We sell parts to people who tune six-cylinder diesels for pulling and track use, around 400 hp, and we need our own turbocharger for them. Figure on 400 a year. The engine wants 0.35 kg/s of air at 1.8 bar of boost in the manifold, after the hoses and intercooler have taken their share. Exhaust reaches 700 °C ahead of the turbine. These engines get into surge when they lug at low flow, so push that back as far as you can, without extra pipes to plumb in. Customers fit their own wastegate on the manifold.

It hangs from a T4 manifold flange: four M10 on 82.6 x 69.9 mm. The downpipe takes a 106.9 mm V-band, the air filter hose is 4 inch (101.6 mm) and the intercooler hose 2.5 inch (63.5 mm). Engine oil comes in from above through a G1/4 fitting at 2 to 4 bar and runs home by gravity through a 19 mm drain with two M8 on 51 mm. There's no coolant to spare. Give us a G1/8 boost tapping and a place to add a speed sensor later. Every engine bay is different, so air outlet and exhaust inlet must each turn to any angle while the oil drain stays at the bottom. Keep it within 270 mm along the shaft, 250 mm wide and 270 mm high, and under 14 kg. No oil in the intake or the exhaust, and an ordinary engine shop must be able to renew bearings and seals one by one.

We have CNC lathes, three-axis mills, grinders and an assembly bench. Around us are sand and investment foundries, forges, laser cutters, press and spinning shops, moulders, heat treaters, platers, beam welders and balancing firms, plus the usual catalogue suppliers.

**Design reasoning**

**Loads and speed**

1. **Boost.** I allow 0.2 bar for hoses and intercooler and design for 2 bar at the outlet, a pressure ratio of 3. At 75% efficiency that takes 1.005 × 293 × (3^0.286 − 1) / 0.75 ≈ 145 kJ/kg. At 0.35 kg/s it is 51 kW, and the air leaves at about 165 °C.
2. **Speed.** With a work factor of 0.6, the tip speed is √(145,000 / 0.6) ≈ 492 m/s. A 91.4 mm wheel reaches it at about 103,000 rpm, which becomes the rating. A smaller wheel would have to spin faster; a larger one widens the scroll, and the width is limited.
3. **Torque and thrust.** 51 kW at that speed is 4.7 N m; I design for 6. About 1.4 bar on the back of the wheel (6,560 mm²) gives roughly 900 N toward the inlet, ignoring the turbine's relief.
4. **Heat.** I take 760 °C, for a margin over the 700 °C asked.

**Keeping the compressor out of surge**

5. A recirculating valve would need the pipework that the brief refuses. Instead the cover's inlet has an inner ring. A 3 mm slot, 7 mm behind the leading edges, opens into three curved cavities outside the ring. At low flow, air escapes through the slot and returns to the inlet. Three struts carry the ring.
6. The wheel is milled from 2618-T61 aluminium. A cast wheel needs tooling and risks pores at the bore, where a spinning disc is stressed most. It has seven main blades and seven splitters. The main blades taper from 3 mm at the root to 1.1 mm at the tip, for a first frequency estimated at 7.2 kHz, 4.2 times the rated speed.

**Carrying a rotor at 103,000 rpm**

7. Ball bearings on an 11 mm shaft would run at 11 × 103,000 ≈ 1.1 million mm·rpm. That calls for a special cartridge, replaced whole. Floating bronze bushes can be renewed singly, and their two oil films damp the rotor. They have 0.04 mm of play inside and 0.07 mm outside, and stand 40 mm apart.
8. The thrust bearing is a full bronze circle with four pads. A horseshoe would slip on from the side, but with three pads each would carry 300 N instead of 225. Ramps 0.03 mm deep on both faces build the film, estimated at 0.008 mm under 900 N at 150 °C; a loaded run must prove it.
9. One nut clamps compressor wheel, seal collar, thrust washer and spacer against a shaft shoulder. 18 N m gives about 12 kN. Friction at the shoulder alone holds 12,000 × 0.12 × 0.0047 ≈ 6.8 N m, and the nut's seat adds about 8. The thread is left-hand, so the wheel's drag tightens it. The 6.6 mm thread relief sees 12,000 / 34.2 ≈ 350 MPa, or about 470 with the 10 N m of twist from tightening; the shaft is 42CrMo4, which yields at about 900 quenched and tempered.
10. The spacer's sleeve is 4.08 mm long and the bearing's web 4 mm thick. The nut therefore can't pinch the bearing, and the end play is 0.08 mm.

**Heat and oil without coolant**

11. The turbine wheel is cast in nickel alloy 713C and electron-beam welded to the shaft. A hollow at the weld slows the heat. The weld's ring, 9 to 15.5 mm across, sees only about 9 MPa of shear at 6 N m.
12. A 0.8 mm stainless cup shields the bearing housing. Behind it a 10 mm wide oil gallery separates the rear wall from the bearings' boss.
13. Three 4 mm drillings feed the bushes and the thrust bearing. Flow is estimated at 4 l/min at 4 bar, only 0.24 m/s in the 19 mm drain. At each end oil is thrown off the shaft before it reaches a split seal ring: by a slinger in front, by a groove in the shaft at the rear.

**Turning both ends to any angle**

14. Eight bolts straight through a flange would allow only 45° steps. A V-band turns freely, but needs a tapered rim on both parts and room for its bolt beside the oil pipes. I use clamp plates bolted to the end housings, gripping round flanges on the bearing housing: four with eight M6 at the cover, two with four M8 at the turbine. Each flange stands 0.2 mm proud, so the plates always press on it.
15. At 2 bar the cover is pushed off with 14,100 mm² × 0.2 = 2.8 kN, the turbine housing with 1.4 kN. The M6 bolts, at 5 N m, pull about 4.2 kN each, and about half of that reaches the flange: 17 kN in all. The four M8, at 8 N m, pull about 5 kN each, so 10 kN reaches the turbine's flange cold; how much is left after hot running must be measured before release.
16. The turbine bolts' heads pass 4.5 mm behind the drain pad. They are slackened, not withdrawn, while the housing turns.

**Making, at 400 a year**

- Compressor cover, A356: sand cast round two cores, then milled. It needs draft, 5 mm walls and one parting plane through the scroll's widest line. Aluminium, at little more than a third of iron's density, helps to hold the mass.
- Turbine housing, silicon-molybdenum ductile iron: sand cast round one core, then milled.
- Bearing housing, grey iron: sand cast with a drain core; bore and front seats from one chucking; bore honed last.
- Turbine wheel: investment cast, fed through the hub's heavy back, which must thicken toward the gate.
- Compressor wheel: turned, milled, polished and balanced. The root fillets must be wider than the ball cutter.
- Shaft: turned, welded, induction hardened and ground between centres.
- Bushes and thrust bearing: turned from phosphor bronze and drilled; bushes honed and ground, thrust faces ground and lapped.
- Spacer, washer and collar, 100Cr6: turned, hardened, ground.
- Seal plate (C45) and nut (303): turned.
- Heat shield, 304: spun. Deflector and clamp plates: laser cut.
- Bought: bolts (A286 at the turbine), wedge lock washers, spring pins, plug ball, R1/8 taper screw plug, wire rings, bevelled circlip, split seal rings, two FKM O-rings and, loose in the box, a heat sleeve for the drain pipe (not in the model yet).

**Assembly**

1. Weld, harden, grind and balance the rotor; fit its rear seal ring.
2. Press the pins into the bearing housing. Fit the bushes between their wire rings, one from each end.
3. Lay on the heat shield and push the rotor in from the rear.
4. Flush the thrust bearing's oil way, plug it with the ball and lap the seating face.
5. From the front add spacer, thrust bearing, washer and deflector, then collar and seal plate together, then the circlip. Its bevel takes up the stack's play.
6. Fit compressor wheel and nut, check the end play, balance the core and mark wheel and shaft.
7. Fit the cover and screw in its boost plug with sealant, then fit the turbine housing, and check that nothing rubs.

**Check against the brief**

- 1.8 bar at 0.35 kg/s: sized for 2 bar at the outlet; to be tested on a gas stand.
- Later surge: to be tested.
- 700 °C exhaust: materials chosen for 760 °C; turbine blade vibration needs a hot test.
- Size: met with the air outlet straight down and the exhaust flange up: 244 of 270 mm along the shaft, 222 of 250 mm wide, 236 of 270 mm high. Missed with the outlet at a slant: its corner then reaches 169 mm from the shaft, and the unit is about 275 mm across, or up to 314 mm if the exhaust flange's corner points the opposite way. Missed too with the outlet straight down, at about 268 mm wide, if that corner points sideways, away from the outlet. Question to the buyer, before patterns are ordered: must the limits hold at every angle? Cover and turbine housing would then have to lose 64 mm of reach between them, at the cost of hose grip. Shorter pipes alone can't give that, so both scrolls would have to shrink too: whether they still pass 0.35 kg/s must be checked first.
- Mass: met, about 12 kg of the 14 allowed.
- Pipe, flange and oil connections: met, with 101.6 and 63.5 mm hose ends, a 106.9 mm V-band, M10 on 82.6 x 69.9 mm, a G1/4 feed and a 19 mm drain with M8 on 51 mm. The boost tapping opens into the scroll through a 4 mm hole and is supplied plugged: left blind, it would keep a wastegate piped to it shut. The sensor hole is in place but blind, and must be drilled through before use. That will do for a later sensor.
- Any angle for both housings: met, outside the size limits as said. With the exhaust flange at the bottom, its edge lies only 4 mm behind the line of the drain pad, so the drain pipe needs a heat sleeve there; we put one in the box.
- No coolant: met; the temperature after a hot stop is to be tested.
- No oil past the seals at 2 to 4 bar: to be tested.
- Bearings and seals renewable singly: each comes out on its own, but a new bush must be gauged to its shaft. Whether the balance holds once wheel and shaft are back on their marks is to be tested.

Two risks that stay open, and a tolerance I accept:

- Nothing inside limits the speed. The blades' estimated resonances lie near 108,000 rpm (compressor, fourth order) and 109,000 (turbine, fifth), so the wastegate must hold the rotor to its rating. Margins of 5 to 6% are too thin for estimates: measure both wheels' frequencies, the turbine's hot, and thicken the blades if they fall short. Should the wastegate stick, a wheel can burst: cover and turbine housing must then hold the pieces, to be proved before release by bursting each wheel inside them. Thicker walls, if needed, would use up some of the 2 kg in hand.
- At 120,000 rpm the compressor wheel's bore would yield locally. At the rating its stress is (103/120)² ≈ 74% of that; its fatigue life when hot has yet to be worked out, and the hub's back must grow thicker if that is too short.
- At the far end of their tolerances, shaft and bush would have 0.06 mm of play, so they are paired by gauging.

design.py (build123d, millimetres) builds the pieces and their assembly, and ends with product, the parts list, where each made piece names the folder of its shop programs. Its other words: bodies: what moves as one, the first standing still; joins: how the copies of a body hold; joints: a tree, each at 0 in the pose drawn; flexible: thin and springy; order: each copy with the way it comes from, and how far; show: about six seconds of the product at work; stands: false if it is held, hung or bolted down; mounted: what a wall, door or bench holds; part_of: the larger machine; yearly: how many are made in a year; spec: the ratings, loads, sizes and flows of such a product. Part 1 of 2:

FILE: design.py
"""Journal-bearing turbocharger with a ported inlet and a billet compressor wheel.

Every piece has its z along the shaft, toward the air inlet. Stations count from the diffuser's back wall.
Outlines of round shapes are (radius, z) or (radius, z, corner radius).
"""
import math
from functools import cache

from build123d import *


STOCK = 1.5  # on the machined faces of castings
WALL, CAST_FILLET = 5, 2  # nominal, of the turbine scroll; at the foot of bosses
TIP_GAP = 0.5  # blades to housings

# Compressor wheel
INDUCER_R, NOSE_R = 33, 7
EXDUCER_R, LEAD_Z, NOSE_Z, TIP_H = 45.7, 38, 39, 6
DISC_T, WHEEL_BACK, WHEEL_BORE, WHEEL_LEAD_IN = 2, -7, 8.5, 0.3  # the coned back eases the stress at the bore
BEND_R = EXDUCER_R - INDUCER_R  # of the blade tips, from axial to radial
BEND_Z = TIP_H + BEND_R
WHEEL_BLANK = [(0, NOSE_Z), (NOSE_R, NOSE_Z), (NOSE_R, LEAD_Z), (INDUCER_R, LEAD_Z), (INDUCER_R, TIP_H, BEND_R - 0.2), (EXDUCER_R, TIP_H),
               (EXDUCER_R, -DISC_T), (27, -DISC_T), (10, WHEEL_BACK), (0, WHEEL_BACK)]
HUB = [(NOSE_R + 0.2, LEAD_Z), (20, 12.5), (EXDUCER_R, 0)]  # an arc
BLADES, BLADE_PHASE = 7, 1.5
BLADE_WRAP = (118, -110, 46)  # degrees by t, t2 and t3: 61 degrees at the inducer's tip, 25 to 38 of backsweep
BLADE_ROOT, SPLITTER_ROOT, BLADE_TIP = 3, 1.8, 1.1  # thickness round the axis; the main blades ring at 7.2 kHz, over 4 times the rated speed
BLADE_NOSE, NOSE_RUN = 1.8, 0.2  # the root slims to the leading edge over this share of its length
BLADE_FILLET = 2.6  # wide enough for a 5 mm ball mill
SPLITTER_EDGE = [(14, 17.5), (25, 17), (36, 25)]  # an arc

# Compressor cover
INLET_R, RIM_Z, SPIGOT_Z = 50.8, 64, 39  # 4 inch hose
MOUTH_R, RING_Z, RING_R, LEAD_IN = 46.5, 47, 35.3, 6
PORT_R0, PORT_R1 = 38.3, 43.7  # the three anti-surge cavities
PORT_FLOOR, PORT_DRAFT = 18, 0.75
STRUTS = [(40, 7.5), (170, 7.5), (280, 16)]  # angle, width
BLEED_Z, BLEED_W, BLEED_R = 28, 3, 40  # slot from the wheel into the cavities
SHROUD_R, DIFFUSER = INDUCER_R + TIP_GAP, TIP_H + TIP_GAP
COVER_PARTING, COVER_R = 14, 85.5  # the scroll's widest line lies in one plane
PILOT_R, PILOT_Z, FLANGE_R, FLANGE_Z = 67, -13, 72, -19  # seat of the bearing housing
OUTLET_X, OUTLET_END, OUTLET_NECK = 88, 121.5, 87
HOSE_R, BEAD_R, RIDGE_R, OUTLET_BORE = 31.75, 32.6, 35, 27.5  # 2.5 inch hose
SENSOR_ANGLE, SENSOR_AT, SENSOR_SLOPE = 280, (68, 1, 36), 45
SENSOR_D, SENSOR_DEPTH, SENSOR_SCREW, SENSOR_SCREW_AT, SENSOR_EDGE = 9.5, 8, 5, (5.5, 11), 0.5
SENSOR_CUT, SENSOR_THREAD, BOOST_THREAD = (32, 56), 9, 9
BOOST_ANGLE, BOOST_R, BOOST_D, BOOST_Z = 251, 78.5, 16.5, 36
BOOST_WAY_D, BOOST_WAY = 4, 26  # from the tapping's face into the scroll
BOOST_PLUG_L, BOOST_PLUG_AF, BOOST_PLUG_SOCKET, BOOST_PLUG_PROUD = 8, 5, 4, 2  # its taper jams before it is flush
G_1_8, G_1_4 = (9.728, 0.907), (13.157, 1.337)  # diameter, pitch of the ISO 228 parallel pipe threads
# A scroll's rows: angle, run along the tangent, inner and outer radius, z of the near side, the widest line and the far side,
# fullness of the section (2 is an ellipse), fullness of the corner that the wheel's gap runs into
COVER_SCROLL = [(angle, run, inner, outer, back, COVER_PARTING, front, 2, 2) for angle, run, inner, outer, back, front in [
    (325, 0, 74, 86.5, -4, 21),
    (303, 0, 73, 87, -4, 22),
    (280, 0, 71, 88.5, -5, 23.5),
    (230, 0, 66.5, 92, -6, 27),
    (185, 0, 62, 97.5, -7, 31.5),
    (140, 0, 58, 105.5, -7, 36),
    (95, 0, 56, 113.5, -7, 40),
    (50, 0, 56, 117.5, -7, 43),
    (10, 0, 56, 116.5, -7, 44),
    (0, 25, 56, 117, -8, 44.5),
    (0, 55, 55.5, 120, -14, 45.5),
    (0, 78, 55, 120.5, -18, 46.5),
    (0, 96, 55, 120.5, -18.5, 46.5)]]
COVER_PASSAGE = [
    (315, 0, 61, 72, -0.5, 5, 10, 2, 6),
    (280, 0, 61, 81, -0.5, 6.5, 13.5, 2, 6),
    (230, 0, 62, 86.5, -0.5, 9, 19.5, 2, 6),
    (185, 0, 62.5, 92, -0.5, 12, 26, 2, 6),
    (140, 0, 62, 100, -0.5, 14, 31, 2, 6),
    (95, 0, 61, 108.5, -0.5, 14, 35, 2, 6),
    (50, 0, 61, 112.5, -0.5, 14, 38, 2, 6),
    (30, 0, 61, 112.5, -0.5, 14, 38.5, 2, 6),
    (10, 0, 61, 111.5, -0.5, 14, 39, 2, 6),
    (0, 25, 61, 112, -0.5, 14, 39.5, 2, 3.5),
    (0, 55, 61, 114, -7, 14, 40.5, 2, 2.2),
    (0, 80, 62, 114, -11.5, 14, 40, 2, 2),
    (0, 100, 62, 114, -12, 14, 40, 2, 2),
    (0, 120, 62, 114, -12, 14, 40, 2, 2),
    (0, 145, 62, 114, -12, 14, 40, 2, 2)]
VALLEY_R, VALLEY_END = 8, 60
SHOULDER = [(49, 40), (57, 33.5), (64, 26.5), (72, 19.5), (COVER_R, COVER_PARTING)]
COVER_BORE = [(0, RIM_Z), (MOUTH_R, RIM_Z), (PORT_R1 + 0.6, RING_Z), (RING_R, RING_Z), (SHROUD_R, RING_Z - LEAD_IN),
              (SHROUD_R, DIFFUSER, BEND_R - TIP_GAP), (PILOT_R, DIFFUSER), (PILOT_R, PILOT_Z + 1.5), (PILOT_R + 0.7, PILOT_Z),
              (FLANGE_R + 0.5, PILOT_Z), (FLANGE_R + 0.5, FLANGE_Z), (0, FLANGE_Z)]
SPIGOT = [(INLET_R - 0.5, RIM_Z), (INLET_R, RIM_Z - 0.5), (INLET_R, SPIGOT_Z), (INLET_R + 10.5, SPIGOT_Z)]
OUTLET_L, OUTLET_DEPTH = OUTLET_END - OUTLET_NECK, 28
OUTLET = [(HOSE_R - 1.7, 0), (BEAD_R, -4.3), (BEAD_R, -5.8), (HOSE_R, -5.8 - BEAD_R + HOSE_R), (HOSE_R, -25), (RIDGE_R, -25), (RIDGE_R, -28),
          (HOSE_R, -28 - RIDGE_R + HOSE_R), (HOSE_R, -OUTLET_L), (HOSE_R + 6, -OUTLET_L)]  # from its end: hose bead and clamp ridge
WEB = [(0, -70), (16, -86), (44, -86, 20), (62, -78), (62, -50)]  # between the scroll's start and the outlet
SENSOR_BOSS = [(44, -17), (80.5, -17, 12), (80.5, 13, 8), (68, 30), (44, 30)]  # in plan, along its radius and across
SENSOR_CROWN, SENSOR_BLEND = [(-7, 44.5, 7), (21.5, 35, 3)], 4  # across it
SENSOR_FEET = [(42, 33, 29), (55, 33, 29.5), (68, 25.5, 22), (81, 22, 19)]  # radius, z of the blend on either side

# Bearing housing and what lies in it
RECESS_R, RECESS_Z = EXDUCER_R + 0.8, -DISC_T - 1
PILOT_PLAY, PLATE_PLAY = 0.1, 0.06  # on the diameter: of both end housings; of seal plate and thrust bearing
PLATE_R, PLATE_Z, PLATE_T = 26, -10, 7.5
# The circlip is bevelled: it wedges outward until seal plate, deflector and thrust bearing sit tight, and takes up 0.15 either way
CIRCLIP_R, CIRCLIP_T, CIRCLIP_BEVEL, GROOVE_R, GROOVE_Z = 27.65, 2, 15, 28.2, PLATE_Z - 0.25
BEVEL = [(r, PLATE_Z + CIRCLIP_T - (r - PLATE_R) * math.tan(math.radians(CIRCLIP_BEVEL))) for r in (PLATE_R - 1, GROOVE_R)]
GROOVE_LEAD_IN = [(PLATE_R - 0.4, GROOVE_Z - 1.4), (PLATE_R + 0.4, GROOVE_Z)]  # for the seal plate's O-ring
DEFLECTOR_T, THRUST_T, THRUST_WEB = 1, 7.5, 4
SEAT_Z = PLATE_Z - PLATE_T - DEFLECTOR_T - THRUST_T
POCKET_R, POCKET_Z = 13.5, -29.5
BORE_D, JOURNAL_D, BUSH_L = 16, 11, 10
INNER_PLAY, OUTER_PLAY, END_PLAY = 0.04, 0.07, 0.08
OIL_Z, BUSH_SPAN = -58, 40
BUSH_Z = [OIL_Z + side * BUSH_SPAN / 2 for side in (1, -1)]
CLIP_WIRE, CLIP_SLOT = 1.6, 1.7  # DIN 7993 B16; its half-round groove is cut square
CLIP_Z = [z + side * (BUSH_L + CLIP_SLOT + 0.1) / 2 for z in BUSH_Z for side in (1, -1)]
WAIST_R, REAR_R, REAR_Z, REAR_T = 31, 47, -88, 7  # the turbine bolts' heads pass behind feed and drain, so that the housing turns all round
REAR_END, REAR_LEAD_IN = REAR_Z - 17, 0.8
NIP = 0.2  # each flange stands so far proud of its end housing, so that the clamp plates always press on it
COVER_CLAMP_Z, TURBINE_CLAMP_Z = FLANGE_Z - NIP, REAR_Z + NIP
CORD, CORD_SLOT, CORD_DEPTH = 2, 2.8, 1.6  # both O-rings
COVER_SEAL_Z = -4.5
FEED_Y, FEED_BOSS_D, FEED_THREAD = 46, 24, 12  # G1/4 port, ISO 1179: the fitting's washer seals on the milled pad
OILWAY_D, OILWAY_CROSS, THRUST_FEED_Y = 4, FEED_Y - 6.4, 17.5  # the slanted drills pass the thread on both sides of the port
OILWAY_ANGLE = math.degrees(math.atan2(BUSH_SPAN / 2, OILWAY_CROSS - BORE_D / 2))
DRAIN_Y, DRAIN_Z, DRAIN_D, DRAIN_PITCH, DRAIN_THREAD, DRAIN_PAD = -42, -54, 19, 51, 13, (70, 28)  # two M8 on 51 mm
SUMP_Y, SUMP_TOP, WINDOW_D = -18.5, -10.5, 12
# The bearings' boss hangs in the drain cavity by the rib that brings the oil, so that the turbine's heat reaches it only that way
CAVITY_R, CAVITY_Z, CAVITY_TOP, BEARING_BOSS_R = 25, -40, 13, 13.5
GALLERY_R, GALLERY_Z, GALLERY_W = 26, -87, 10
PIN_D, PIN_L, PIN_DEPTH = 3, 16, 7  # ISO 8752 spring pins in drilled holes
PINS = [(17, 0), (-18, 4)]  # unlike, so that thrust bearing and deflector go on one way only
FRONT_FACE = [(PLATE_R + 0.7, RECESS_Z), (RECESS_R, RECESS_Z), (RECESS_R, 0), (PILOT_R - 0.5, 0), (PILOT_R - PILOT_PLAY / 2, -0.8),
              (PILOT_R - PILOT_PLAY / 2, PILOT_Z), (FLANGE_R, PILOT_Z), (FLANGE_R, COVER_CLAMP_Z)]
FRONT_BORE = [(PLATE_R + 0.7, RECESS_Z), (PLATE_R, RECESS_Z - 1.5), (PLATE_R, SEAT_Z), (POCKET_R, SEAT_Z), (POCKET_R, POCKET_Z),
              (BORE_D / 2, POCKET_Z)]
REAR_FACE = [(BORE_D / 2 + 0.6, REAR_END), (15, REAR_END), (33, REAR_END + 3), (36, REAR_Z - REAR_T), (REAR_R - REAR_LEAD_IN, REAR_Z - REAR_T),
             (REAR_R - PILOT_PLAY / 2, REAR_Z - REAR_T + REAR_LEAD_IN), (REAR_R - PILOT_PLAY / 2, TURBINE_CLAMP_Z)]
PLATE_LAND, REAR_LAND = 62, 38  # the clamp plates' seats begin at these radii

# Thrust stack and seals
SLEEVE_BORE, THRUST_FACE_R, WASHER_T, SLEEVE_R, THRUST_BORE = WHEEL_BORE, 12, 2.5, 5.75, 12
SLEEVE_L = THRUST_WEB + END_PLAY
SHOULDER_Z = SEAT_Z - END_PLAY / 2 - WASHER_T
WASHER_Z = SHOULDER_Z + WASHER_T + SLEEVE_L
COLLAR_Z = WASHER_Z + WASHER_T
COLLAR_L = WHEEL_BACK - COLLAR_Z
BOSS_R, RING_ROOT, RING_W, RING_T, RING_SLOT = BORE_D / 2 - 0.25, 6.5, 1.6, 1.2, 1.8
FRONT_RING_Z, REAR_RING_Z = -10, REAR_END + 4.5
SLINGER_R, SLINGER_Z, SLINGER_T = 11, -16, 2
THRUST_R, THRUST_RECESS_R, THRUST_DRAIN_W, THRUST_DRAIN_Y = PLATE_R - PLATE_PLAY / 2, 14, 20, -12
THRUST_CHAMFER = 0.6  # clears the R0.4 corner of its seat
PADS, PAD_GROOVE, PAD_DEPTH, PAD_REACH, THRUST_WAY, THRUST_INLET = 4, 2, 1, 11.5, 1.9, 4
PLUG_D, PLUG_Y = 2, THRUST_R - 2  # a ball is pressed into the oil way's mouth
SHARE_R, SHARE_LIP = 7.5, 0.8  # a groove round the bore shares the oil among the pads' grooves, which break into it
RAMP_R, RAMP_SPAN, RAMP_DEPTH = (7, 11), 72, 0.03  # a ramp between two dams builds each pad's wedge: 900 N on 0.008 of oil at 150 C
DEFLECTOR_R, DEFLECTOR_HOLE, PIN_HOLE = PLATE_R - 0.3, 18, 3.3
TONGUE_W, TONGUE_Y, TONGUE_L, TONGUE_ANGLE, TONGUE_RELIEF = 14, -13, 8, 35, 1.5
BUSH_HOLES, BUSH_HOLE_D = 4, 2
PLATE_BOSS_R, PLATE_BOSS_H, PLATE_HOLLOW_R, PLATE_HOLLOW_H = 13, 2, 21, 4.5

# Shaft and nut
THREAD_D, THREAD_PITCH, THREAD_Z, SHAFT_END = 8, 1, 37.5, 48.5  # M8 x 1 left-hand, so that the wheel's drag tightens the nut
SLIDE_FIT = 0.006  # wheel and thrust stack slide on by hand, and the nut's whole clamp reaches the shoulder
# The wheel's spigot centres it in the shaft for the weld; the hollow that is left holds its heat back
WELD_Z, HOLLOW_D, HOLLOW_DEPTH, WELD_SPIGOT = REAR_END - 1, 9, 3.5, 1.5
NUT_FLANGE_T, NUT_AF, NUT_CORNER_R, NUT_POINTS_H, NUT_H = 1.5, 11, 6.4, 6, 8  # at 18 N m it clamps with 12 kN
CENTRE_D, TURBINE_CENTRE_D = 2.4, 4

# Turbine, counted from the wheel's back face
TURBINE_Z = WELD_Z - 2
TURBINE_R, TURBINE_EXIT_R, NOZZLE_W, TURBINE_L = 39.9, 36.7, 13, 34
TURBINE_BLADES, TURBINE_WRAP, TURBINE_ROOT, TURBINE_TIP, TURBINE_FILLET = 10, 31, 6, 1, 2  # the blades ring above the fifth order of the rated speed
TURBINE_BLUNT = 8  # degrees; the flat that blunts the trailing edge runs out above the root's fillet
TURBINE_NOSE_AF, TURBINE_NOSE_L = 21, 6
# Radius and z along the blades' tips, and along the hub
TURBINE_BALANCE, WHEEL_BALANCE, UNBALANCE = [(25, 0), (9, -TURBINE_L - TURBINE_NOSE_L)], [(40, -DISC_T), (NOSE_R, LEAD_Z)], 0.5
TURBINE_TIPS = [(TURBINE_R, 0), (TURBINE_R, -NOZZLE_W + TIP_GAP), (TURBINE_EXIT_R, -NOZZLE_W - 5), (TURBINE_EXIT_R, -TURBINE_L)]
TURBINE_HUB = [(29, 0), (29, -2), (16.5, -9, 16), (15, -TURBINE_L)]
SHIELD_T, SHIELD_R, SHIELD_HOLE_R, SHIELD_BEND = 0.8, 40.4, 11, 2
TURBINE_FACE, TURBINE_PARTING, TURBINE_BODY_R = REAR_Z - TURBINE_Z, -17, 64
SHIELD_SEAT = TURBINE_FACE - REAR_T - SHIELD_T
VBAND_R, VBAND_Z, VBAND_NECK_R, EXHAUST_R = 53.45, -72, 48.5, 43  # 106.9 mm V-band
T4_X, T4_Y, T4_T, T4_SIZE, T4_HOLES = 58, 100, 12, (92, 106), (69.9, 82.6)  # T4 flange, four M10
TURBINE_SCROLL = [  # A/R 0.94 inch
    (0, -120, 32.5, 83.5, 21, TURBINE_PARTING, -55, 4, 4),
    (0, -92, 32.5, 83.5, 21, TURBINE_PARTING, -55, 4, 4),
    (0, -60, 39, 89, 11, TURBINE_PARTING, -51, 3, 3),
    (0, -30, 46.5, 94, 3, TURBINE_PARTING, -47, 2.2, 3.5),
    (-5, 0, 49, 95, 0.5, TURBINE_PARTING, -45, 2, 6),
    (-45, 0, 49, 91.5, 0.5, TURBINE_PARTING, -42, 2, 6),
    (-90, 0, 49, 87.5, 0.5, TURBINE_PARTING, -39, 2, 6),
    (-135, 0, 49, 83, 0.5, TURBINE_PARTING, -36, 2, 6),
    (-180, 0, 49, 78.5, 0.5, TURBINE_PARTING, -33, 2, 6),
    (-220, 0, 49, 73.5, 0.5, TURBINE_PARTING, -30, 2, 6),
    (-260, 0, 49, 67, 0.5, TURBINE_PARTING, -26, 2, 6),
    (-300, 0, 49, 58, 0.5, TURBINE_PARTING, -21, 2, 6)]
TURBINE_TONGUE = [(44, 12), (58, 12), (52, 37), (36, 33)]  # cuts the tongue's tip back, so that it is blunt
TURBINE_MOUTH_R, TURBINE_SHROUD_R = 41, TURBINE_EXIT_R + TIP_GAP
TURBINE_BORE = [(0, TURBINE_FACE), (REAR_R + REAR_LEAD_IN, TURBINE_FACE), (REAR_R, TURBINE_FACE - REAR_LEAD_IN), (REAR_R, SHIELD_SEAT),
                (TURBINE_MOUTH_R + 2, SHIELD_SEAT), (TURBINE_MOUTH_R, SHIELD_SEAT - 2), (TURBINE_MOUTH_R, -11.6), (TURBINE_SHROUD_R, -18.1),
                (TURBINE_SHROUD_R, -TURBINE_L - 5), (0, -TURBINE_L - 5)]
VBAND = [(VBAND_R, VBAND_Z), (VBAND_R, VBAND_Z + 3), (VBAND_NECK_R, VBAND_Z + 4.8), (VBAND_NECK_R, VBAND_Z + 13), (VBAND_R + 6, VBAND_Z + 13)]

# Clamp plates: inner, bolt and outer radius, thickness, degrees between bolts, bolt, its length, clearance hole, places,
# and the bolt's lock washer (bore, outside, thickness)
COVER_CLAMP = dict(inner=64, circle=78, outer=85, t=5, spread=45, d=6, length=16, hole=6.6, at=(45, 135, 225, 315), washer=(6.5, 10.8, 1.8))
TURBINE_CLAMP = dict(inner=40, circle=55, outer=66, t=8, spread=70, d=8, length=20, hole=9, at=(0, 180), washer=(8.7, 13.5, 2))
PITCH = {5: 0.8, 6: 1, 8: 1.25, 10: 1.5}

UP = (Align.CENTER, Align.CENTER, Align.MIN)
OUTLET_FACE = Plane((OUTLET_X, -OUTLET_END, COVER_PARTING), (1, 0, 0), (0, -1, 0))
SENSOR_FACE = Plane(Rot(0, 0, SENSOR_ANGLE) * Pos(SENSOR_AT) * Rot(0, SENSOR_SLOPE, 0))
BOOST_FACE = Plane(Rot(0, 0, BOOST_ANGLE) * Pos(BOOST_R, 0, BOOST_Z))
FEED_FACE = Plane((0, FEED_Y, OIL_Z), (1, 0, 0), (0, 1, 0))
DRAIN_FACE = Plane((0, DRAIN_Y, DRAIN_Z), (1, 0, 0), (0, -1, 0))
T4_FACE = Plane((T4_X, T4_Y, TURBINE_PARTING), (1, 0, 0), (0, 1, 0))


def outline(points, plane=Plane.XZ):
    """A closed sketch through the points, rounded at those that have a third number."""
    with BuildSketch() as sketch:
        with BuildLine():
            Polyline([p[:2] for p in points], close=True)
        make_face()
        for x, y, radius in (p for p in points if len(p) == 3):
            fillet(sketch.vertices().sort_by_distance((x, y, 0))[0], radius)
    return plane * sketch.face()


def turned(points):
    """The outline revolved about z."""
    return Solid.revolve(outline(points), 360, Axis.Z)


def ring(inner, outer, z, height):
    return turned([(inner, z), (outer, z), (outer, z + height), (inner, z + height)])


def blind(d, depth, pitch=0, edge=0):
    """A drilled hole down from z = 0, with its point; with a pitch, tapped to the depth and drilled further; with an edge, countersunk."""
    core, floor = round(d - pitch, 1) / 2, -depth - 2 * pitch
    thread = [(d / 2, -depth), (core, -depth)] if pitch else []
    mouth = [(d / 2 + edge, 0)] if edge else []
    return turned([(0, 0), *mouth, (d / 2, -edge), *thread, (core, floor), (0, floor - core * math.tan(math.radians(20)))])


def bolt_angles(clamp):
    return [at + side * clamp["spread"] / 2 for at in clamp["at"] for side in (-1, 1)]


def grip(clamp):
    return clamp["t"] + clamp["washer"][2]


def thread_depth(clamp):
    return clamp["length"] - grip(clamp) - NIP + 1.5 * PITCH[clamp["d"]]

def scroll_section(row, wall):
    angle, run, inner, outer, near, widest, far, full, corner = row
    points = []
    for k in range(24):
        c, s = (round(f(k * math.pi / 12), 9) for f in (math.cos, math.sin))
        power = 2 / (corner if c > 0 > s and not wall else full)
        high = (far if s > 0 else near) - widest
        across = math.copysign(abs(c) ** power, c) * ((outer - inner) / 2 + wall)
        points.append(((inner + outer) / 2 - across, -run, widest + abs(s) ** power * (high + math.copysign(wall, high))))
    return Wire([Edge.make_spline(points, periodic=True, parameters=list(range(25)))]).rotate(Axis.Z, angle)


def scroll(rows, wall=0):
    """The loft through the rows, or with a wall round it."""
    return Solid.make_loft([scroll_section(row, wall) for row in rows])

@cache
def cover_casting():
    """The cover's outside as it leaves the sand."""
    back, top, tube = FLANGE_Z - STOCK, RIM_Z + STOCK, RIDGE_R + STOCK
    with BuildPart() as body:
        with BuildSketch(Plane.XZ.rotated((0, 0, SENSOR_ANGLE))):
            with BuildLine():
                Spline(SHOULDER)
                Polyline(SHOULDER[-1], (COVER_R - 1, back), (0, back), (0, SHOULDER[0][1]), SHOULDER[0])
            make_face()
        revolve(axis=Axis.Z)
        add(scroll(COVER_SCROLL[2:]))
        corner = Solid.make_box(140, 140, 120, Plane((8, -VALLEY_END - 140, -40)))
        start = body.part & corner  # the blend between scroll and shoulder runs from the sensor boss to the outlet
        add(corner, mode=Mode.SUBTRACT)
        fillet(body.edges().filter_by(lambda e: e.length > 200 and 20 < (e @ 0.5).Z < 35 and math.hypot((e @ 0.5).X, (e @ 0.5).Y) > 55), VALLEY_R)
        add(start)
        add(scroll(COVER_SCROLL[:3]))
        extrude(outline(WEB, Plane.XY.offset(COVER_PARTING - 0.5)), amount=2.5, both=True, taper=5)
        add(turned([(0, COVER_PARTING), (INLET_R + 2.5, COVER_PARTING), (INLET_R + STOCK, top), (0, top)]))
        add(OUTLET_FACE * turned([(0, STOCK + 2), (tube, STOCK), (tube, 4 - OUTLET_L), (HOSE_R - 1, 0.5 - OUTLET_L), (0, 0.5 - OUTLET_L)]))
        rise = BOOST_Z - COVER_PARTING
        add(BOOST_FACE * turned([(0, 0), (BOOST_D / 2, 0, 1), (BOOST_D / 2 + 0.9, -rise), (0, -rise)]))
        fillet(body.edges().filter_by(GeomType.BSPLINE).filter_by(lambda e: e.length < 60 and (e @ 0.5 - BOOST_FACE.origin).length < rise - 3), CAST_FILLET)
        with BuildPart(mode=Mode.PRIVATE) as boss:
            loft([outline([(-18, 12), (-18, left - 4), (-8.5, left, SENSOR_BLEND), *SENSOR_CROWN, (22.5, right, SENSOR_BLEND), (31, right - 6), (31, 12)],
                          Plane.YZ.offset(radius)) for radius, left, right in SENSOR_FEET])
            extrude(outline(SENSOR_BOSS, Plane.XY.offset(COVER_PARTING + 0.5)), amount=35, taper=2, mode=Mode.INTERSECT)
        add(boss.part.rotate(Axis.Z, SENSOR_ANGLE).split(SENSOR_FACE.offset(STOCK), Keep.BOTTOM))
    return body.part


@cache
def cover_cores():
    """Scroll and diffuser, and on them the inlet with three fingers for the anti-surge cavities."""
    mouth = MOUTH_R - STOCK
    with BuildPart() as core:
        add(scroll(COVER_PASSAGE))
        add(turned([(0, RIM_Z + 15), (mouth - 1, RIM_Z + 15), (mouth, RIM_Z), (PORT_R1 + 0.3, RING_Z + STOCK), (SHROUD_R - STOCK, RING_Z + STOCK),
                    (SHROUD_R - STOCK, DIFFUSER - STOCK, BEND_R + 1), (PILOT_R - STOCK, DIFFUSER - STOCK), (PILOT_R - STOCK - 1, FLANGE_Z - 15), (0, FLANGE_Z - 15)]))
        with BuildSketch(Plane.XY.offset(RING_Z + 2 * STOCK)) as ports:
            Circle(PORT_R1)
            Circle(PORT_R0, mode=Mode.SUBTRACT)
            for angle, width in STRUTS:
                Rectangle(2 * PORT_R1, width, rotation=angle, align=(Align.MIN, Align.CENTER), mode=Mode.SUBTRACT)
            fillet(ports.vertices().filter_by(lambda v: abs(v.Y) > 1), 2)
        extrude(amount=PORT_FLOOR - RING_Z - 2 * STOCK, taper=PORT_DRAFT)
    return core.part


def make_cover():
    with BuildPart() as cover:
        add(cover_casting())
        add(cover_cores(), mode=Mode.SUBTRACT)
        add(turned(COVER_BORE), mode=Mode.SUBTRACT)
        add(turned([(0, RIM_Z), *SPIGOT, (SPIGOT[-1][0], RIM_Z + 5), (0, RIM_Z + 5)]), mode=Mode.SUBTRACT)
        add(ring(0, COVER_R + 1, FLANGE_Z - 5, 5), mode=Mode.SUBTRACT)
        add(ring(0, BLEED_R, BLEED_Z, BLEED_W), mode=Mode.SUBTRACT)
        add(OUTLET_FACE * turned([(0, 0), *OUTLET, (OUTLET[-1][0], 5), (0, 5)]), mode=Mode.SUBTRACT)
        add(OUTLET_FACE * ring(0, OUTLET_BORE, -OUTLET_DEPTH, OUTLET_DEPTH), mode=Mode.SUBTRACT)
        with Locations(SENSOR_FACE):
            Box(*SENSOR_CUT, 12, align=UP, mode=Mode.SUBTRACT)
            add(blind(SENSOR_D, SENSOR_DEPTH, edge=SENSOR_EDGE), mode=Mode.SUBTRACT)  # blind until a sensor is fitted
            with Locations(SENSOR_SCREW_AT):
                add(blind(SENSOR_SCREW, SENSOR_THREAD, PITCH[SENSOR_SCREW], SENSOR_EDGE), mode=Mode.SUBTRACT)
        add(BOOST_FACE * blind(G_1_8[0], BOOST_THREAD, G_1_8[1]), mode=Mode.SUBTRACT)  # G1/8, plugged until an R1/8 taper barb is fitted
        add(BOOST_FACE * blind(BOOST_WAY_D, BOOST_WAY), mode=Mode.SUBTRACT)
        hole = blind(COVER_CLAMP["d"], thread_depth(COVER_CLAMP), PITCH[COVER_CLAMP["d"]])
        add([Rot(0, 0, a) * Pos(COVER_CLAMP["circle"], 0, FLANGE_Z) * Rot(180, 0, 0) * hole for a in bolt_angles(COVER_CLAMP)], mode=Mode.SUBTRACT)
    return cover.part


def hub_point(t):
    """A point of the hub's arc and its normal, at t from the leading edge (0) to the rim (1)."""
    hub = Edge.make_three_point_arc(*[(r, 0, z) for r, z in HUB])
    start, end = hub @ 0 - hub.arc_center, hub @ 1 - hub.arc_center
    spoke = start.rotate(Axis.Y, -t * start.get_angle(end))
    return hub.arc_center + spoke, -spoke.normalized()


def blade_wrap(t):
    return BLADE_PHASE + sum(k * t ** n for n, k in enumerate(BLADE_WRAP, 1))


def blade_section(t, thickness):
    """A blade's section, on its straight line from hub to tip; the thickness is its root's."""
    root, _ = hub_point(t)
    straight = LEAD_Z - BEND_Z
    run = t * (straight + BEND_R * math.pi / 2)
    bend = max(run - straight, 0) / BEND_R
    tip = Vector(EXDUCER_R - BEND_R * math.cos(bend), 0, LEAD_Z - min(run, straight) - BEND_R * math.sin(bend))
    height = (tip - root).length + 1
    section = Wire.make_polygon([(thickness / 2, -1), (BLADE_TIP / 2, height), (-BLADE_TIP / 2, height), (-thickness / 2, -1)])
    return (Plane(root, (0, 1, 0), Vector(0, 1, 0).cross(tip - root)) * section).rotate(Axis.Z, blade_wrap(t))


def make_compressor_wheel():
    stations = [k * 0.09 - 0.04 for k in range(13)]
    main = Solid.make_loft([blade_section(t, BLADE_ROOT - (BLADE_ROOT - BLADE_NOSE) * max(1 - t / NOSE_RUN, 0) ** 2) for t in stations])
    with BuildPart() as splitter:
        add(Solid.make_loft([blade_section(t, SPLITTER_ROOT) for t in stations[3:]]))
        with BuildSketch(Plane.XZ):
            with BuildLine():
                ThreePointArc(SPLITTER_EDGE)
                Polyline(SPLITTER_EDGE[-1], (SPLITTER_EDGE[-1][0], NOSE_Z), (2, NOSE_Z), (2, SPLITTER_EDGE[0][1]), SPLITTER_EDGE[0])
            make_face()
        revolve(axis=Axis.Z, mode=Mode.SUBTRACT)
    seam = -160 / BLADES  # between two blades
    with BuildPart() as wheel:
        with BuildSketch(Plane.XZ.rotated((0, 0, seam))):
            with BuildLine():
                ThreePointArc(HUB)
                Polyline(HUB[-1], (EXDUCER_R, WHEEL_BACK), (0, WHEEL_BACK), (0, LEAD_Z), HUB[0])
            make_face()
        revolve(axis=Axis.Z)
        for k, blade in enumerate([main, splitter.part] * BLADES):
            add(blade.rotate(Axis.Z, k * 180 / BLADES))
        add(turned([(0, LEAD_Z), *WHEEL_BLANK[3:]]).rotate(Axis.Z, seam), mode=Mode.INTERSECT)
        add(ring(0, NOSE_R, LEAD_Z, NOSE_Z - LEAD_Z))
        with Locations(Plane.YX.offset(-WHEEL_BACK)):
            CounterSinkHole(WHEEL_BORE / 2, WHEEL_BORE / 2 + WHEEL_LEAD_IN, counter_sink_angle=90)
        floors = wheel.faces().filter_by(GeomType.TORUS).sort_by(SortBy.AREA)[-BLADES:]
        fillet(floors.edges().filter_by_position(Axis.Z, 1, LEAD_Z - 1), BLADE_FILLET)
    return wheel.part


NUT = [(0, 0), (NOSE_R, 0), (NOSE_R, NUT_FLANGE_T), (NUT_CORNER_R, NUT_FLANGE_T), (NUT_CORNER_R, NUT_POINTS_H - 0.8),
       (NUT_AF / 2 - 0.1, NUT_POINTS_H), (NUT_AF / 2 - 0.1, NUT_H - 0.4), (NUT_AF / 2 - 0.5, NUT_H), (0, NUT_H)]


def nut_points():
    with BuildSketch() as points:
        for turn in (0, 30):
            RegularPolygon(NUT_AF / 2, 6, major_radius=False, rotation=turn)
    return points.sketch


def make_shaft_nut():
    with BuildPart() as nut:
        Cylinder(NOSE_R, NUT_FLANGE_T, align=UP)
        extrude(nut_points(), amount=NUT_H)
        add(turned(NUT), mode=Mode.INTERSECT)
        Hole(THREAD_D / 2)
    return nut.part


JOURNAL_R, STEM_R = (JOURNAL_D - INNER_PLAY) / 2, (WHEEL_BORE - SLIDE_FIT) / 2
RELIEF_R, RELIEF_W, UNDERCUT = 3.3, 2.5, 0.2  # behind the thread; at the shoulder
BOSS_Z = GALLERY_Z - 4
FLINGER_Z, FLINGER_R = BOSS_Z - 3.5, 1.5  # this half-round groove throws the oil off before it reaches the rear ring
SHAFT = [(0, SHAFT_END), (THREAD_D / 2 - 0.8, SHAFT_END), (THREAD_D / 2, SHAFT_END - 0.8), (THREAD_D / 2, THREAD_Z),
         (THREAD_D / 2, THREAD_Z - RELIEF_W), (STEM_R, THREAD_Z - RELIEF_W - 1), (STEM_R, SHOULDER_Z + 2), (STEM_R - UNDERCUT, SHOULDER_Z + 1.2),
         (STEM_R - UNDERCUT, SHOULDER_Z), (JOURNAL_R - 0.3, SHOULDER_Z), (JOURNAL_R, SHOULDER_Z - 0.6), (JOURNAL_R, BOSS_Z + 2), (BOSS_R, BOSS_Z),
         (BOSS_R, WELD_Z), (0, WELD_Z)]


def centre_hole(d):
    """60 degrees, down from z = 0."""
    return turned([(0, 0), (d / 2, 0), (0, -d / 2 * 3 ** 0.5)])


def make_shaft():
    with BuildPart() as shaft:
        add(turned(SHAFT))
        add(ring(RELIEF_R, BORE_D, THREAD_Z - RELIEF_W, RELIEF_W), mode=Mode.SUBTRACT)
        with Locations((0, 0, FLINGER_Z)):
            Torus(BOSS_R, FLINGER_R, mode=Mode.SUBTRACT)
        add(ring(RING_ROOT, BORE_D, REAR_RING_Z - RING_SLOT / 2, RING_SLOT), mode=Mode.SUBTRACT)
        add(Pos(0, 0, SHAFT_END) * centre_hole(CENTRE_D), mode=Mode.SUBTRACT)
        add(Pos(0, 0, WELD_Z) * Rot(180, 0, 0) * blind(HOLLOW_D, HOLLOW_DEPTH), mode=Mode.SUBTRACT)
    return shaft.part


WELD_BOSS = [((HOLLOW_D - SLIDE_FIT) / 2, WELD_Z - TURBINE_Z + WELD_SPIGOT), ((HOLLOW_D - SLIDE_FIT) / 2, WELD_Z - TURBINE_Z), (BOSS_R, WELD_Z - TURBINE_Z)]


def turbine_twist(z):
    """How far the turbine's blades have curled back at z, in degrees."""
    return TURBINE_WRAP * abs(z / TURBINE_L) ** 3


@cache
def turbine_casting(stock=0):
    """The blades' sections are radial, so that spinning doesn't bend them. With stock on the tips and the weld boss."""
    sections = []
    for z in (-TURBINE_L * k / 8 for k in range(9)):
        slant = math.hypot(1, TURBINE_EXIT_R * math.radians(turbine_twist(z - 0.5) - turbine_twist(z + 0.5)))
        root, tip = TURBINE_ROOT / 2, TURBINE_TIP * slant / 2
        sections.append(Wire.make_polygon([(8, root, z), (8, -root, z), (TURBINE_R + 2, -tip, z), (TURBINE_R + 2, tip, z)]).rotate(Axis.Z, turbine_twist(z)))
    boss = [(r + stock, z + stock) for r, z in WELD_BOSS]
    flat = Rot(0, 0, TURBINE_WRAP) * Pos(TURBINE_EXIT_R, 0) * Rot(90, -TURBINE_BLUNT, 0)
    blade = Solid.make_loft(sections).split(Plane(flat))  # a blunt trailing edge
    with BuildPart() as wheel:
        add(turned([(0, boss[0][1]), *boss, (BOSS_R + stock, 1), (BOSS_R + 1, 0), *TURBINE_HUB, (0, -TURBINE_L)]))
        add([blade.rotate(Axis.Z, k * 360 / TURBINE_BLADES) for k in range(TURBINE_BLADES)])
        tips = [(TURBINE_R, 5), *TURBINE_TIPS[1:-1], (TURBINE_EXIT_R, -TURBINE_L - 1)]
        add(turned([(0, 5), *[(r + stock, z) for r, z in tips], (0, -TURBINE_L - 1)]), mode=Mode.INTERSECT)
        with BuildSketch(Plane.XY.offset(-TURBINE_L)):
            RegularPolygon(TURBINE_NOSE_AF / 2, 6, major_radius=False)  # takes a spanner while the nut is tightened
        extrude(amount=-TURBINE_NOSE_L)
        fillet(wheel.edges().filter_by(GeomType.LINE).sort_by_distance((0, 0, -TURBINE_L))[:6], TURBINE_FILLET / 2)  # at the hexagon's foot
        floors = wheel.faces().filter_by(lambda f: f.geom_type in (GeomType.TORUS, GeomType.CONE) and f.area > 50)
        fillet(floors.edges().filter_by(GeomType.BSPLINE), TURBINE_FILLET)
    return wheel.part


def make_turbine_wheel():
    with BuildPart() as wheel:
        add(turbine_casting())
        add(Pos(0, 0, -TURBINE_L - TURBINE_NOSE_L) * Rot(180, 0, 0) * centre_hole(TURBINE_CENTRE_D), mode=Mode.SUBTRACT)
    return wheel.part


@cache
def bearing_casting():
    """Parted through the axis, the oil inlet and the drain: the flanges are coned for draft."""
    rim, rear = FLANGE_R + STOCK, REAR_R + STOCK
    pad = DRAIN_PAD[0] / 2
    with BuildPart() as body:
        add(turned([(0, 5), (rim, 5), (rim, FLANGE_Z - STOCK), (WAIST_R, FLANGE_Z - 7, 6), (WAIST_R, REAR_Z + 3.5, 3), (rear, REAR_Z + STOCK),
                    (rear, REAR_Z - REAR_T - STOCK), (38, REAR_Z - REAR_T - 2.5), (35, REAR_END + 1), (15, REAR_END - STOCK), (0, REAR_END - 2.5)]))
        extrude(outline([(-rim - 1, STOCK), (0, STOCK + 2), (rim + 1, STOCK), (rim + 1, 6), (-rim - 1, 6)]), rim + 1, both=True, mode=Mode.SUBTRACT)
        add(FEED_FACE * turned([(0, 2.5), (FEED_BOSS_D / 2, STOCK), (FEED_BOSS_D / 2, -20), (0, -20)]))
        with BuildPart(mode=Mode.PRIVATE) as drain:
            with BuildSketch(DRAIN_FACE.offset(3)):
                Circle(DRAIN_PAD[1] / 2)
                with GridLocations(DRAIN_PITCH, 0, 2, 1):
                    Circle(pad - DRAIN_PITCH / 2)
                make_hull()
            extrude(amount=-30)
            side = [(pad + 1, DRAIN_Y - STOCK), (pad + 1, DRAIN_Y + 13), (pad - 14, DRAIN_Y + 24)]
            extrude(outline([(0, DRAIN_Y - 2.5), *side, *[(-x, y) for x, y in reversed(side)]], Plane.XY.offset(DRAIN_Z)),
                    amount=DRAIN_PAD[1], both=True, mode=Mode.INTERSECT)
        add(drain.part)
        fillet(body.edges().filter_by(lambda e: abs(math.hypot((e @ 0.5).X, (e @ 0.5).Y) - WAIST_R) < 0.01 and abs((e @ 0.5).Z - OIL_Z) < 19 and (e @ 0.5).Y), CAST_FILLET)
    return body.part


@cache
def bearing_core():
    """The drain cavity, open to the thrust bearing, to the bore between the journals and to the rear seal."""
    with BuildPart() as core:
        add(turned([(0, SEAT_Z + STOCK), (PLATE_R - STOCK, SEAT_Z + STOCK), (PLATE_R - STOCK, 20), (0, 32)]))
        with BuildSketch(Plane.XY.offset(CAVITY_Z)) as cavity:
            Circle(CAVITY_R)
            split(bisect_by=Plane.XZ.offset(-CAVITY_TOP))
            with Locations((0, CAVITY_R)):
                SlotCenterToCenter(2 * CAVITY_R, 2 * BEARING_BOSS_R, rotation=90, mode=Mode.SUBTRACT)
            fillet(cavity.vertices().group_by(Axis.Y)[-1], 3)
        extrude(amount=GALLERY_Z - CAVITY_Z)
        add(turned([(0, GALLERY_Z), (GALLERY_R, GALLERY_Z), (GALLERY_R, GALLERY_Z - GALLERY_W, 4), (0, GALLERY_Z - GALLERY_W)]))
        with BuildSketch(Plane.XY.offset(POCKET_Z - 1)) as sump:  # drains the thrust bearing and its spacer's pocket, well below the seal ring
            Circle(CAVITY_R)
            split(bisect_by=Plane.XZ.offset(-SUMP_TOP))
            fillet(sump.vertices().group_by(Axis.Y)[-1], 3)
        extrude(amount=SEAT_Z + STOCK - POCKET_Z + 1)
        with BuildSketch(Plane.XY.offset(POCKET_Z - 1)):
            add(sump.sketch_local)
            Circle(BEARING_BOSS_R, mode=Mode.SUBTRACT)
        extrude(amount=CAVITY_Z - POCKET_Z + 1)
        add(DRAIN_FACE * turned([(0, DRAIN_Y - SUMP_Y), (DRAIN_D / 2, DRAIN_Y - SUMP_Y), (DRAIN_D / 2, 20), (0, 25)]))
        add(FEED_FACE * ring(0, WINDOW_D / 2, SUMP_Y - FEED_Y, -SUMP_Y - 3))
    return core.part

def oilways():
    """Start, direction and length of the drillings to the two journals and to the thrust bearing."""
    slant = math.radians(OILWAY_ANGLE)
    ways = [Vector(0, -math.cos(slant), side * math.sin(slant)) for side in (1, -1)]
    crossing = OIL_Z + (OILWAY_CROSS - THRUST_FEED_Y) * math.tan(slant)
    return [*[(Vector(0, OILWAY_CROSS, OIL_Z), way, (OILWAY_CROSS - 5.5) / math.cos(slant)) for way in ways],
            (Vector(0, THRUST_FEED_Y, SEAT_Z), Vector(0, 0, -1), SEAT_Z - crossing + 1)]

def make_bearing_housing():
    far = FLANGE_R + 5
    with BuildPart() as housing:
        add(bearing_casting())
        add(bearing_core(), mode=Mode.SUBTRACT)
        add(turned([(0, 10), (far, 10), (far, FLANGE_Z - 5), (PLATE_LAND, FLANGE_Z - 5), (PLATE_LAND, COVER_CLAMP_Z), *reversed(FRONT_FACE),
                    *FRONT_BORE[1:], (BORE_D / 2, REAR_END + 1.2), *REAR_FACE, (REAR_LAND, TURBINE_CLAMP_Z), (REAR_LAND, REAR_Z + 5),
                    (far, REAR_Z + 5), (far, REAR_END - 5), (0, REAR_END - 5)]), mode=Mode.SUBTRACT)
        add(turned([*BEVEL, (GROOVE_R, GROOVE_Z), *reversed(GROOVE_LEAD_IN)]), mode=Mode.SUBTRACT)
        add(ring(PILOT_R - CORD_DEPTH, far, COVER_SEAL_Z - CORD_SLOT / 2, CORD_SLOT), mode=Mode.SUBTRACT)
        add([ring(0, (BORE_D + CLIP_WIRE) / 2, z - CLIP_SLOT / 2, CLIP_SLOT) for z in CLIP_Z], mode=Mode.SUBTRACT)
        with Locations(FEED_FACE, DRAIN_FACE):
            Box(DRAIN_PAD[0] + 4, DRAIN_PAD[1] + 2, 5, align=UP, mode=Mode.SUBTRACT)
        add(FEED_FACE * blind(G_1_4[0], FEED_THREAD, G_1_4[1]), mode=Mode.SUBTRACT)
        add([DRAIN_FACE * Pos(side * DRAIN_PITCH / 2, 0) * blind(8, DRAIN_THREAD, PITCH[8]) for side in (-1, 1)], mode=Mode.SUBTRACT)
        add([Pos(*place, SEAT_Z) * blind(PIN_D, PIN_DEPTH + 1) for place in PINS], mode=Mode.SUBTRACT)
        for start, way, length in oilways():
            add(Plane(start, z_dir=-way) * blind(OILWAY_D, length), mode=Mode.SUBTRACT)
    return housing.part


def make_journal_bearing():
    radius = (BORE_D - OUTER_PLAY) / 2
    with BuildPart() as bush:
        Cylinder(radius, BUSH_L)
        chamfer(bush.edges().filter_by(GeomType.CIRCLE), 0.3)
        Hole(JOURNAL_D / 2)
        with PolarLocations(radius, BUSH_HOLES):
            Cylinder(BUSH_HOLE_D / 2, 8, rotation=(0, 90, 0), mode=Mode.SUBTRACT)
    return bush.part


def make_thrust_bearing():
    with BuildPart() as plate:
        Cylinder(THRUST_R, THRUST_T, align=UP)
        chamfer(plate.edges().sort_by(Axis.Z)[0], THRUST_CHAMFER)
        add(ring(0, THRUST_RECESS_R, THRUST_WEB, THRUST_T), mode=Mode.SUBTRACT)
        Hole(THRUST_BORE / 2)
        add(ring(0, SHARE_R, SHARE_LIP, THRUST_WEB - 2 * SHARE_LIP), mode=Mode.SUBTRACT)
        with Locations(*PINS):
            Hole(PIN_HOLE / 2)
        with BuildSketch():  # drain
            with Locations((0, THRUST_DRAIN_Y)):
                RectangleRounded(THRUST_DRAIN_W, PLATE_R, 3.5, align=(Align.CENTER, Align.MAX))
        extrude(amount=THRUST_T, mode=Mode.SUBTRACT)
        with BuildSketch(Plane.XY, Plane.XY.offset(THRUST_WEB - PAD_DEPTH)):  # oil grooves between the pads, on both faces
            with PolarLocations(PAD_REACH / 2, PADS, 45):
                SlotCenterToCenter(PAD_REACH, PAD_GROOVE)
        extrude(amount=PAD_DEPTH, mode=Mode.SUBTRACT)
        section = outline([(RAMP_R[0], -1), (RAMP_R[1], -1), (RAMP_R[1], RAMP_DEPTH), (RAMP_R[0], RAMP_DEPTH)]).outer_wire()
        ramp = Solid.make_loft([Pos(0, 0, -t * RAMP_DEPTH) * Rot(0, 0, -t * RAMP_SPAN) * section for t in (0, 0.25, 0.5, 0.75, 1.05)])
        for side in (ramp, ramp.mirror(Plane.XY.offset(THRUST_WEB / 2))):  # rises clockwise from each groove, as the rotor drags the oil
            add([side.rotate(Axis.Z, (k + 0.5) * 360 / PADS) for k in range(PADS)], mode=Mode.SUBTRACT)
        add(Pos(0, THRUST_FEED_Y) * Rot(180, 0, 0) * blind(THRUST_INLET, THRUST_WEB - 1), mode=Mode.SUBTRACT)
        with Locations((0, 0, THRUST_WEB / 2)):  # from the inlet to the bore; the plug closes its outer end
            Cylinder(THRUST_WAY / 2, PLATE_R, rotation=(-90, 0, 0), align=UP, mode=Mode.SUBTRACT)
    return plate.part


THRUST_WASHER = [(0, WASHER_T), (THRUST_FACE_R, WASHER_T), (THRUST_FACE_R, 0), (0, 0)]
THRUST_SPACER = [(0, WASHER_T + SLEEVE_L), (SLEEVE_R, WASHER_T + SLEEVE_L), (SLEEVE_R, WASHER_T), *THRUST_WASHER[1:]]
SLINGER = SLINGER_Z - COLLAR_Z
SEAL_COLLAR = [(0, COLLAR_L), (BOSS_R - 0.5, COLLAR_L), (BOSS_R, COLLAR_L - 0.5), (BOSS_R, SLINGER + SLINGER_T), (SLINGER_R, SLINGER + SLINGER_T),
               (SLINGER_R, SLINGER), (BOSS_R, SLINGER), (BOSS_R, 0), (0, 0)]


def make_sleeve(points):
    with BuildPart() as sleeve:
        add(turned(points))
        Hole(SLEEVE_BORE / 2)
    return sleeve.part


def make_thrust_washer():
    return make_sleeve(THRUST_WASHER)


def make_thrust_spacer():
    return make_sleeve(THRUST_SPACER)


def make_seal_collar():
    with BuildPart() as collar:
        add(make_sleeve(SEAL_COLLAR))
        add(ring(RING_ROOT, BORE_D, FRONT_RING_Z - COLLAR_Z - RING_SLOT / 2, RING_SLOT), mode=Mode.SUBTRACT)
    return collar.part


SEAL_PLATE_OUTSIDE = [(PLATE_BOSS_R, PLATE_T + PLATE_BOSS_H), (PLATE_BOSS_R, PLATE_T), (PLATE_R - PLATE_PLAY / 2, PLATE_T), (PLATE_R - PLATE_PLAY / 2, 0.5),
                      (PLATE_R - 0.5, 0)]
SEAL_PLATE_INSIDE = [(PLATE_HOLLOW_R, 0), (PLATE_HOLLOW_R, PLATE_HOLLOW_H), (BORE_D / 2 + 0.6, PLATE_HOLLOW_H), (BORE_D / 2, PLATE_HOLLOW_H + 1.2),
                     (BORE_D / 2, PLATE_T + PLATE_BOSS_H)]


def make_seal_plate():
    with BuildPart() as plate:
        add(turned(SEAL_PLATE_OUTSIDE + SEAL_PLATE_INSIDE))
        add(ring(PLATE_R - CORD_DEPTH, PLATE_R, (PLATE_T - CORD_SLOT) / 2, CORD_SLOT), mode=Mode.SUBTRACT)
    return plate.part


def deflector_outline(tongue=0):
    """The flat, with so much of the tongue beyond its bend."""
    with BuildSketch() as flat:
        Circle(DEFLECTOR_R)
        Circle(DEFLECTOR_HOLE / 2, mode=Mode.SUBTRACT)
        with Locations(*PINS):
            Circle(PIN_HOLE / 2, mode=Mode.SUBTRACT)
        with Locations((0, TONGUE_Y + TONGUE_RELIEF)):
            Rectangle(TONGUE_W + 2 * TONGUE_RELIEF, PLATE_R, align=(Align.CENTER, Align.MAX), mode=Mode.SUBTRACT)
            Rectangle(TONGUE_W, TONGUE_RELIEF + tongue, align=(Align.CENTER, Align.MAX))
    return flat.face()


def make_oil_deflector():
    with BuildPart() as sheet:
        extrude(deflector_outline(), DEFLECTOR_T, dir=(0, 0, 1))
        root = sheet.faces().filter_by(Plane.XZ).filter_by_position(Axis.Y, TONGUE_Y - 0.1, TONGUE_Y + 0.1)[0]
        revolve(root, Axis((0, TONGUE_Y, -DEFLECTOR_T), (1, 0, 0)), TONGUE_ANGLE)  # the tongue bends back into the drain
        extrude(root.rotate(Axis((0, TONGUE_Y, -DEFLECTOR_T), (1, 0, 0)), TONGUE_ANGLE), TONGUE_L)
    return sheet.part


SHIELD_DEPTH = REAR_Z - REAR_T - TURBINE_Z - 1
SHIELD_RIM_R = REAR_R - 0.4


def make_heat_shield():
    """Its z points to the turbine; the flange's front lies on z = 0."""
    inner, outer = SHIELD_BEND, SHIELD_BEND + SHIELD_T
    with BuildPart() as shield:
        add(turned([(SHIELD_RIM_R, 0), (SHIELD_R - SHIELD_T, 0, outer), (SHIELD_R - SHIELD_T, SHIELD_DEPTH - SHIELD_T, inner),
                    (SHIELD_HOLE_R, SHIELD_DEPTH - SHIELD_T), (SHIELD_HOLE_R, SHIELD_DEPTH), (SHIELD_R, SHIELD_DEPTH, outer),
                    (SHIELD_R, SHIELD_T, inner), (SHIELD_RIM_R, SHIELD_T)]))
    return shield.part


@cache
def turbine_housing_casting():
    face, end = TURBINE_FACE + STOCK, VBAND_Z - STOCK
    with BuildPart() as body:
        with BuildSketch(Plane.XY.offset(TURBINE_PARTING)):
            with Locations((T4_X, T4_Y - T4_T - 1)):
                Rectangle(T4_SIZE[0] + 2, T4_T + STOCK + 2, align=(Align.CENTER, Align.MIN))
        extrude(amount=T4_SIZE[1] / 2, both=True, taper=1.2)
        fillet(body.edges().filter_by(Axis.Y).filter_by(lambda e: abs(e.center().Z - TURBINE_PARTING) > 1), 10)
        add(scroll(TURBINE_SCROLL[1:], WALL))
        add(turned([(0, face), (TURBINE_BODY_R, face), (TURBINE_BODY_R + 1.5, TURBINE_PARTING), (TURBINE_BODY_R, TURBINE_PARTING - 13, 4),
                    (VBAND_R + 2.5, TURBINE_PARTING - 15), (VBAND_R + STOCK, end), (0, end)]))
    return body.part


@cache
def turbine_housing_core():
    mouth, bore, nozzle = TURBINE_MOUTH_R - STOCK, TURBINE_SHROUD_R - STOCK, TURBINE_SCROLL[-1][2] + 3.5
    with BuildPart() as core:
        add(scroll(TURBINE_SCROLL))
        add(turned([(0, TURBINE_FACE + 20), (mouth - 1.5, TURBINE_FACE + 20), (mouth, 0), (nozzle, 0), (nozzle, -NOZZLE_W), (bore + 2.5, -NOZZLE_W),
                    (bore, -NOZZLE_W - 4), (bore, -TURBINE_L - 4), (bore + 2.5, -TURBINE_L - 4), (EXHAUST_R, VBAND_Z), (EXHAUST_R - 1, VBAND_Z - 20),
                    (0, VBAND_Z - 20)]))
        extrude(outline(TURBINE_TONGUE, Plane.XY), NOZZLE_W, dir=(0, 0, -1))
    return core.part


def make_turbine_housing():
    with BuildPart() as housing:
        add(turbine_housing_casting())
        add(turbine_housing_core(), mode=Mode.SUBTRACT)
        add(turned(TURBINE_BORE), mode=Mode.SUBTRACT)
        add(ring(0, TURBINE_BODY_R + 2, TURBINE_FACE, 5), mode=Mode.SUBTRACT)
        add(turned([(0, VBAND_Z), *VBAND, (VBAND[-1][0], VBAND_Z - 5), (0, VBAND_Z - 5)]), mode=Mode.SUBTRACT)
        with Locations(T4_FACE):
            Box(120, 120, 5, align=UP, mode=Mode.SUBTRACT)
            with GridLocations(*T4_HOLES, 2, 2):
                Hole(5, T4_T + 2)
        hole = blind(TURBINE_CLAMP["d"], thread_depth(TURBINE_CLAMP), PITCH[TURBINE_CLAMP["d"]])
        add([Rot(0, 0, a) * Pos(TURBINE_CLAMP["circle"], 0, TURBINE_FACE) * hole for a in bolt_angles(TURBINE_CLAMP)], mode=Mode.SUBTRACT)
    return housing.part


def clamp_outline(clamp):
    with BuildSketch() as plate:
        half = clamp["spread"] / 2 + math.degrees(1.4 * clamp["d"] / clamp["circle"])
        with BuildLine():
            inner, outer = (CenterArc((0, 0), clamp[side], -half, 2 * half) for side in ("inner", "outer"))
            Line(inner @ 0, outer @ 0)
            Line(inner @ 1, outer @ 1)
        make_face()
        fillet(plate.vertices(), clamp["d"] / 2 + 1)
        with PolarLocations(clamp["circle"], 2, -clamp["spread"] / 2, 2 * clamp["spread"]):
            Circle(clamp["hole"] / 2, mode=Mode.SUBTRACT)
    return plate.face()


def make_clamp_plate(clamp):
    with BuildPart() as plate:
        extrude(clamp_outline(clamp), clamp["t"], dir=(0, 0, 1))
    return plate.part


def make_cover_clamp():
    return make_clamp_plate(COVER_CLAMP)


def make_turbine_clamp():
    return make_clamp_plate(TURBINE_CLAMP)
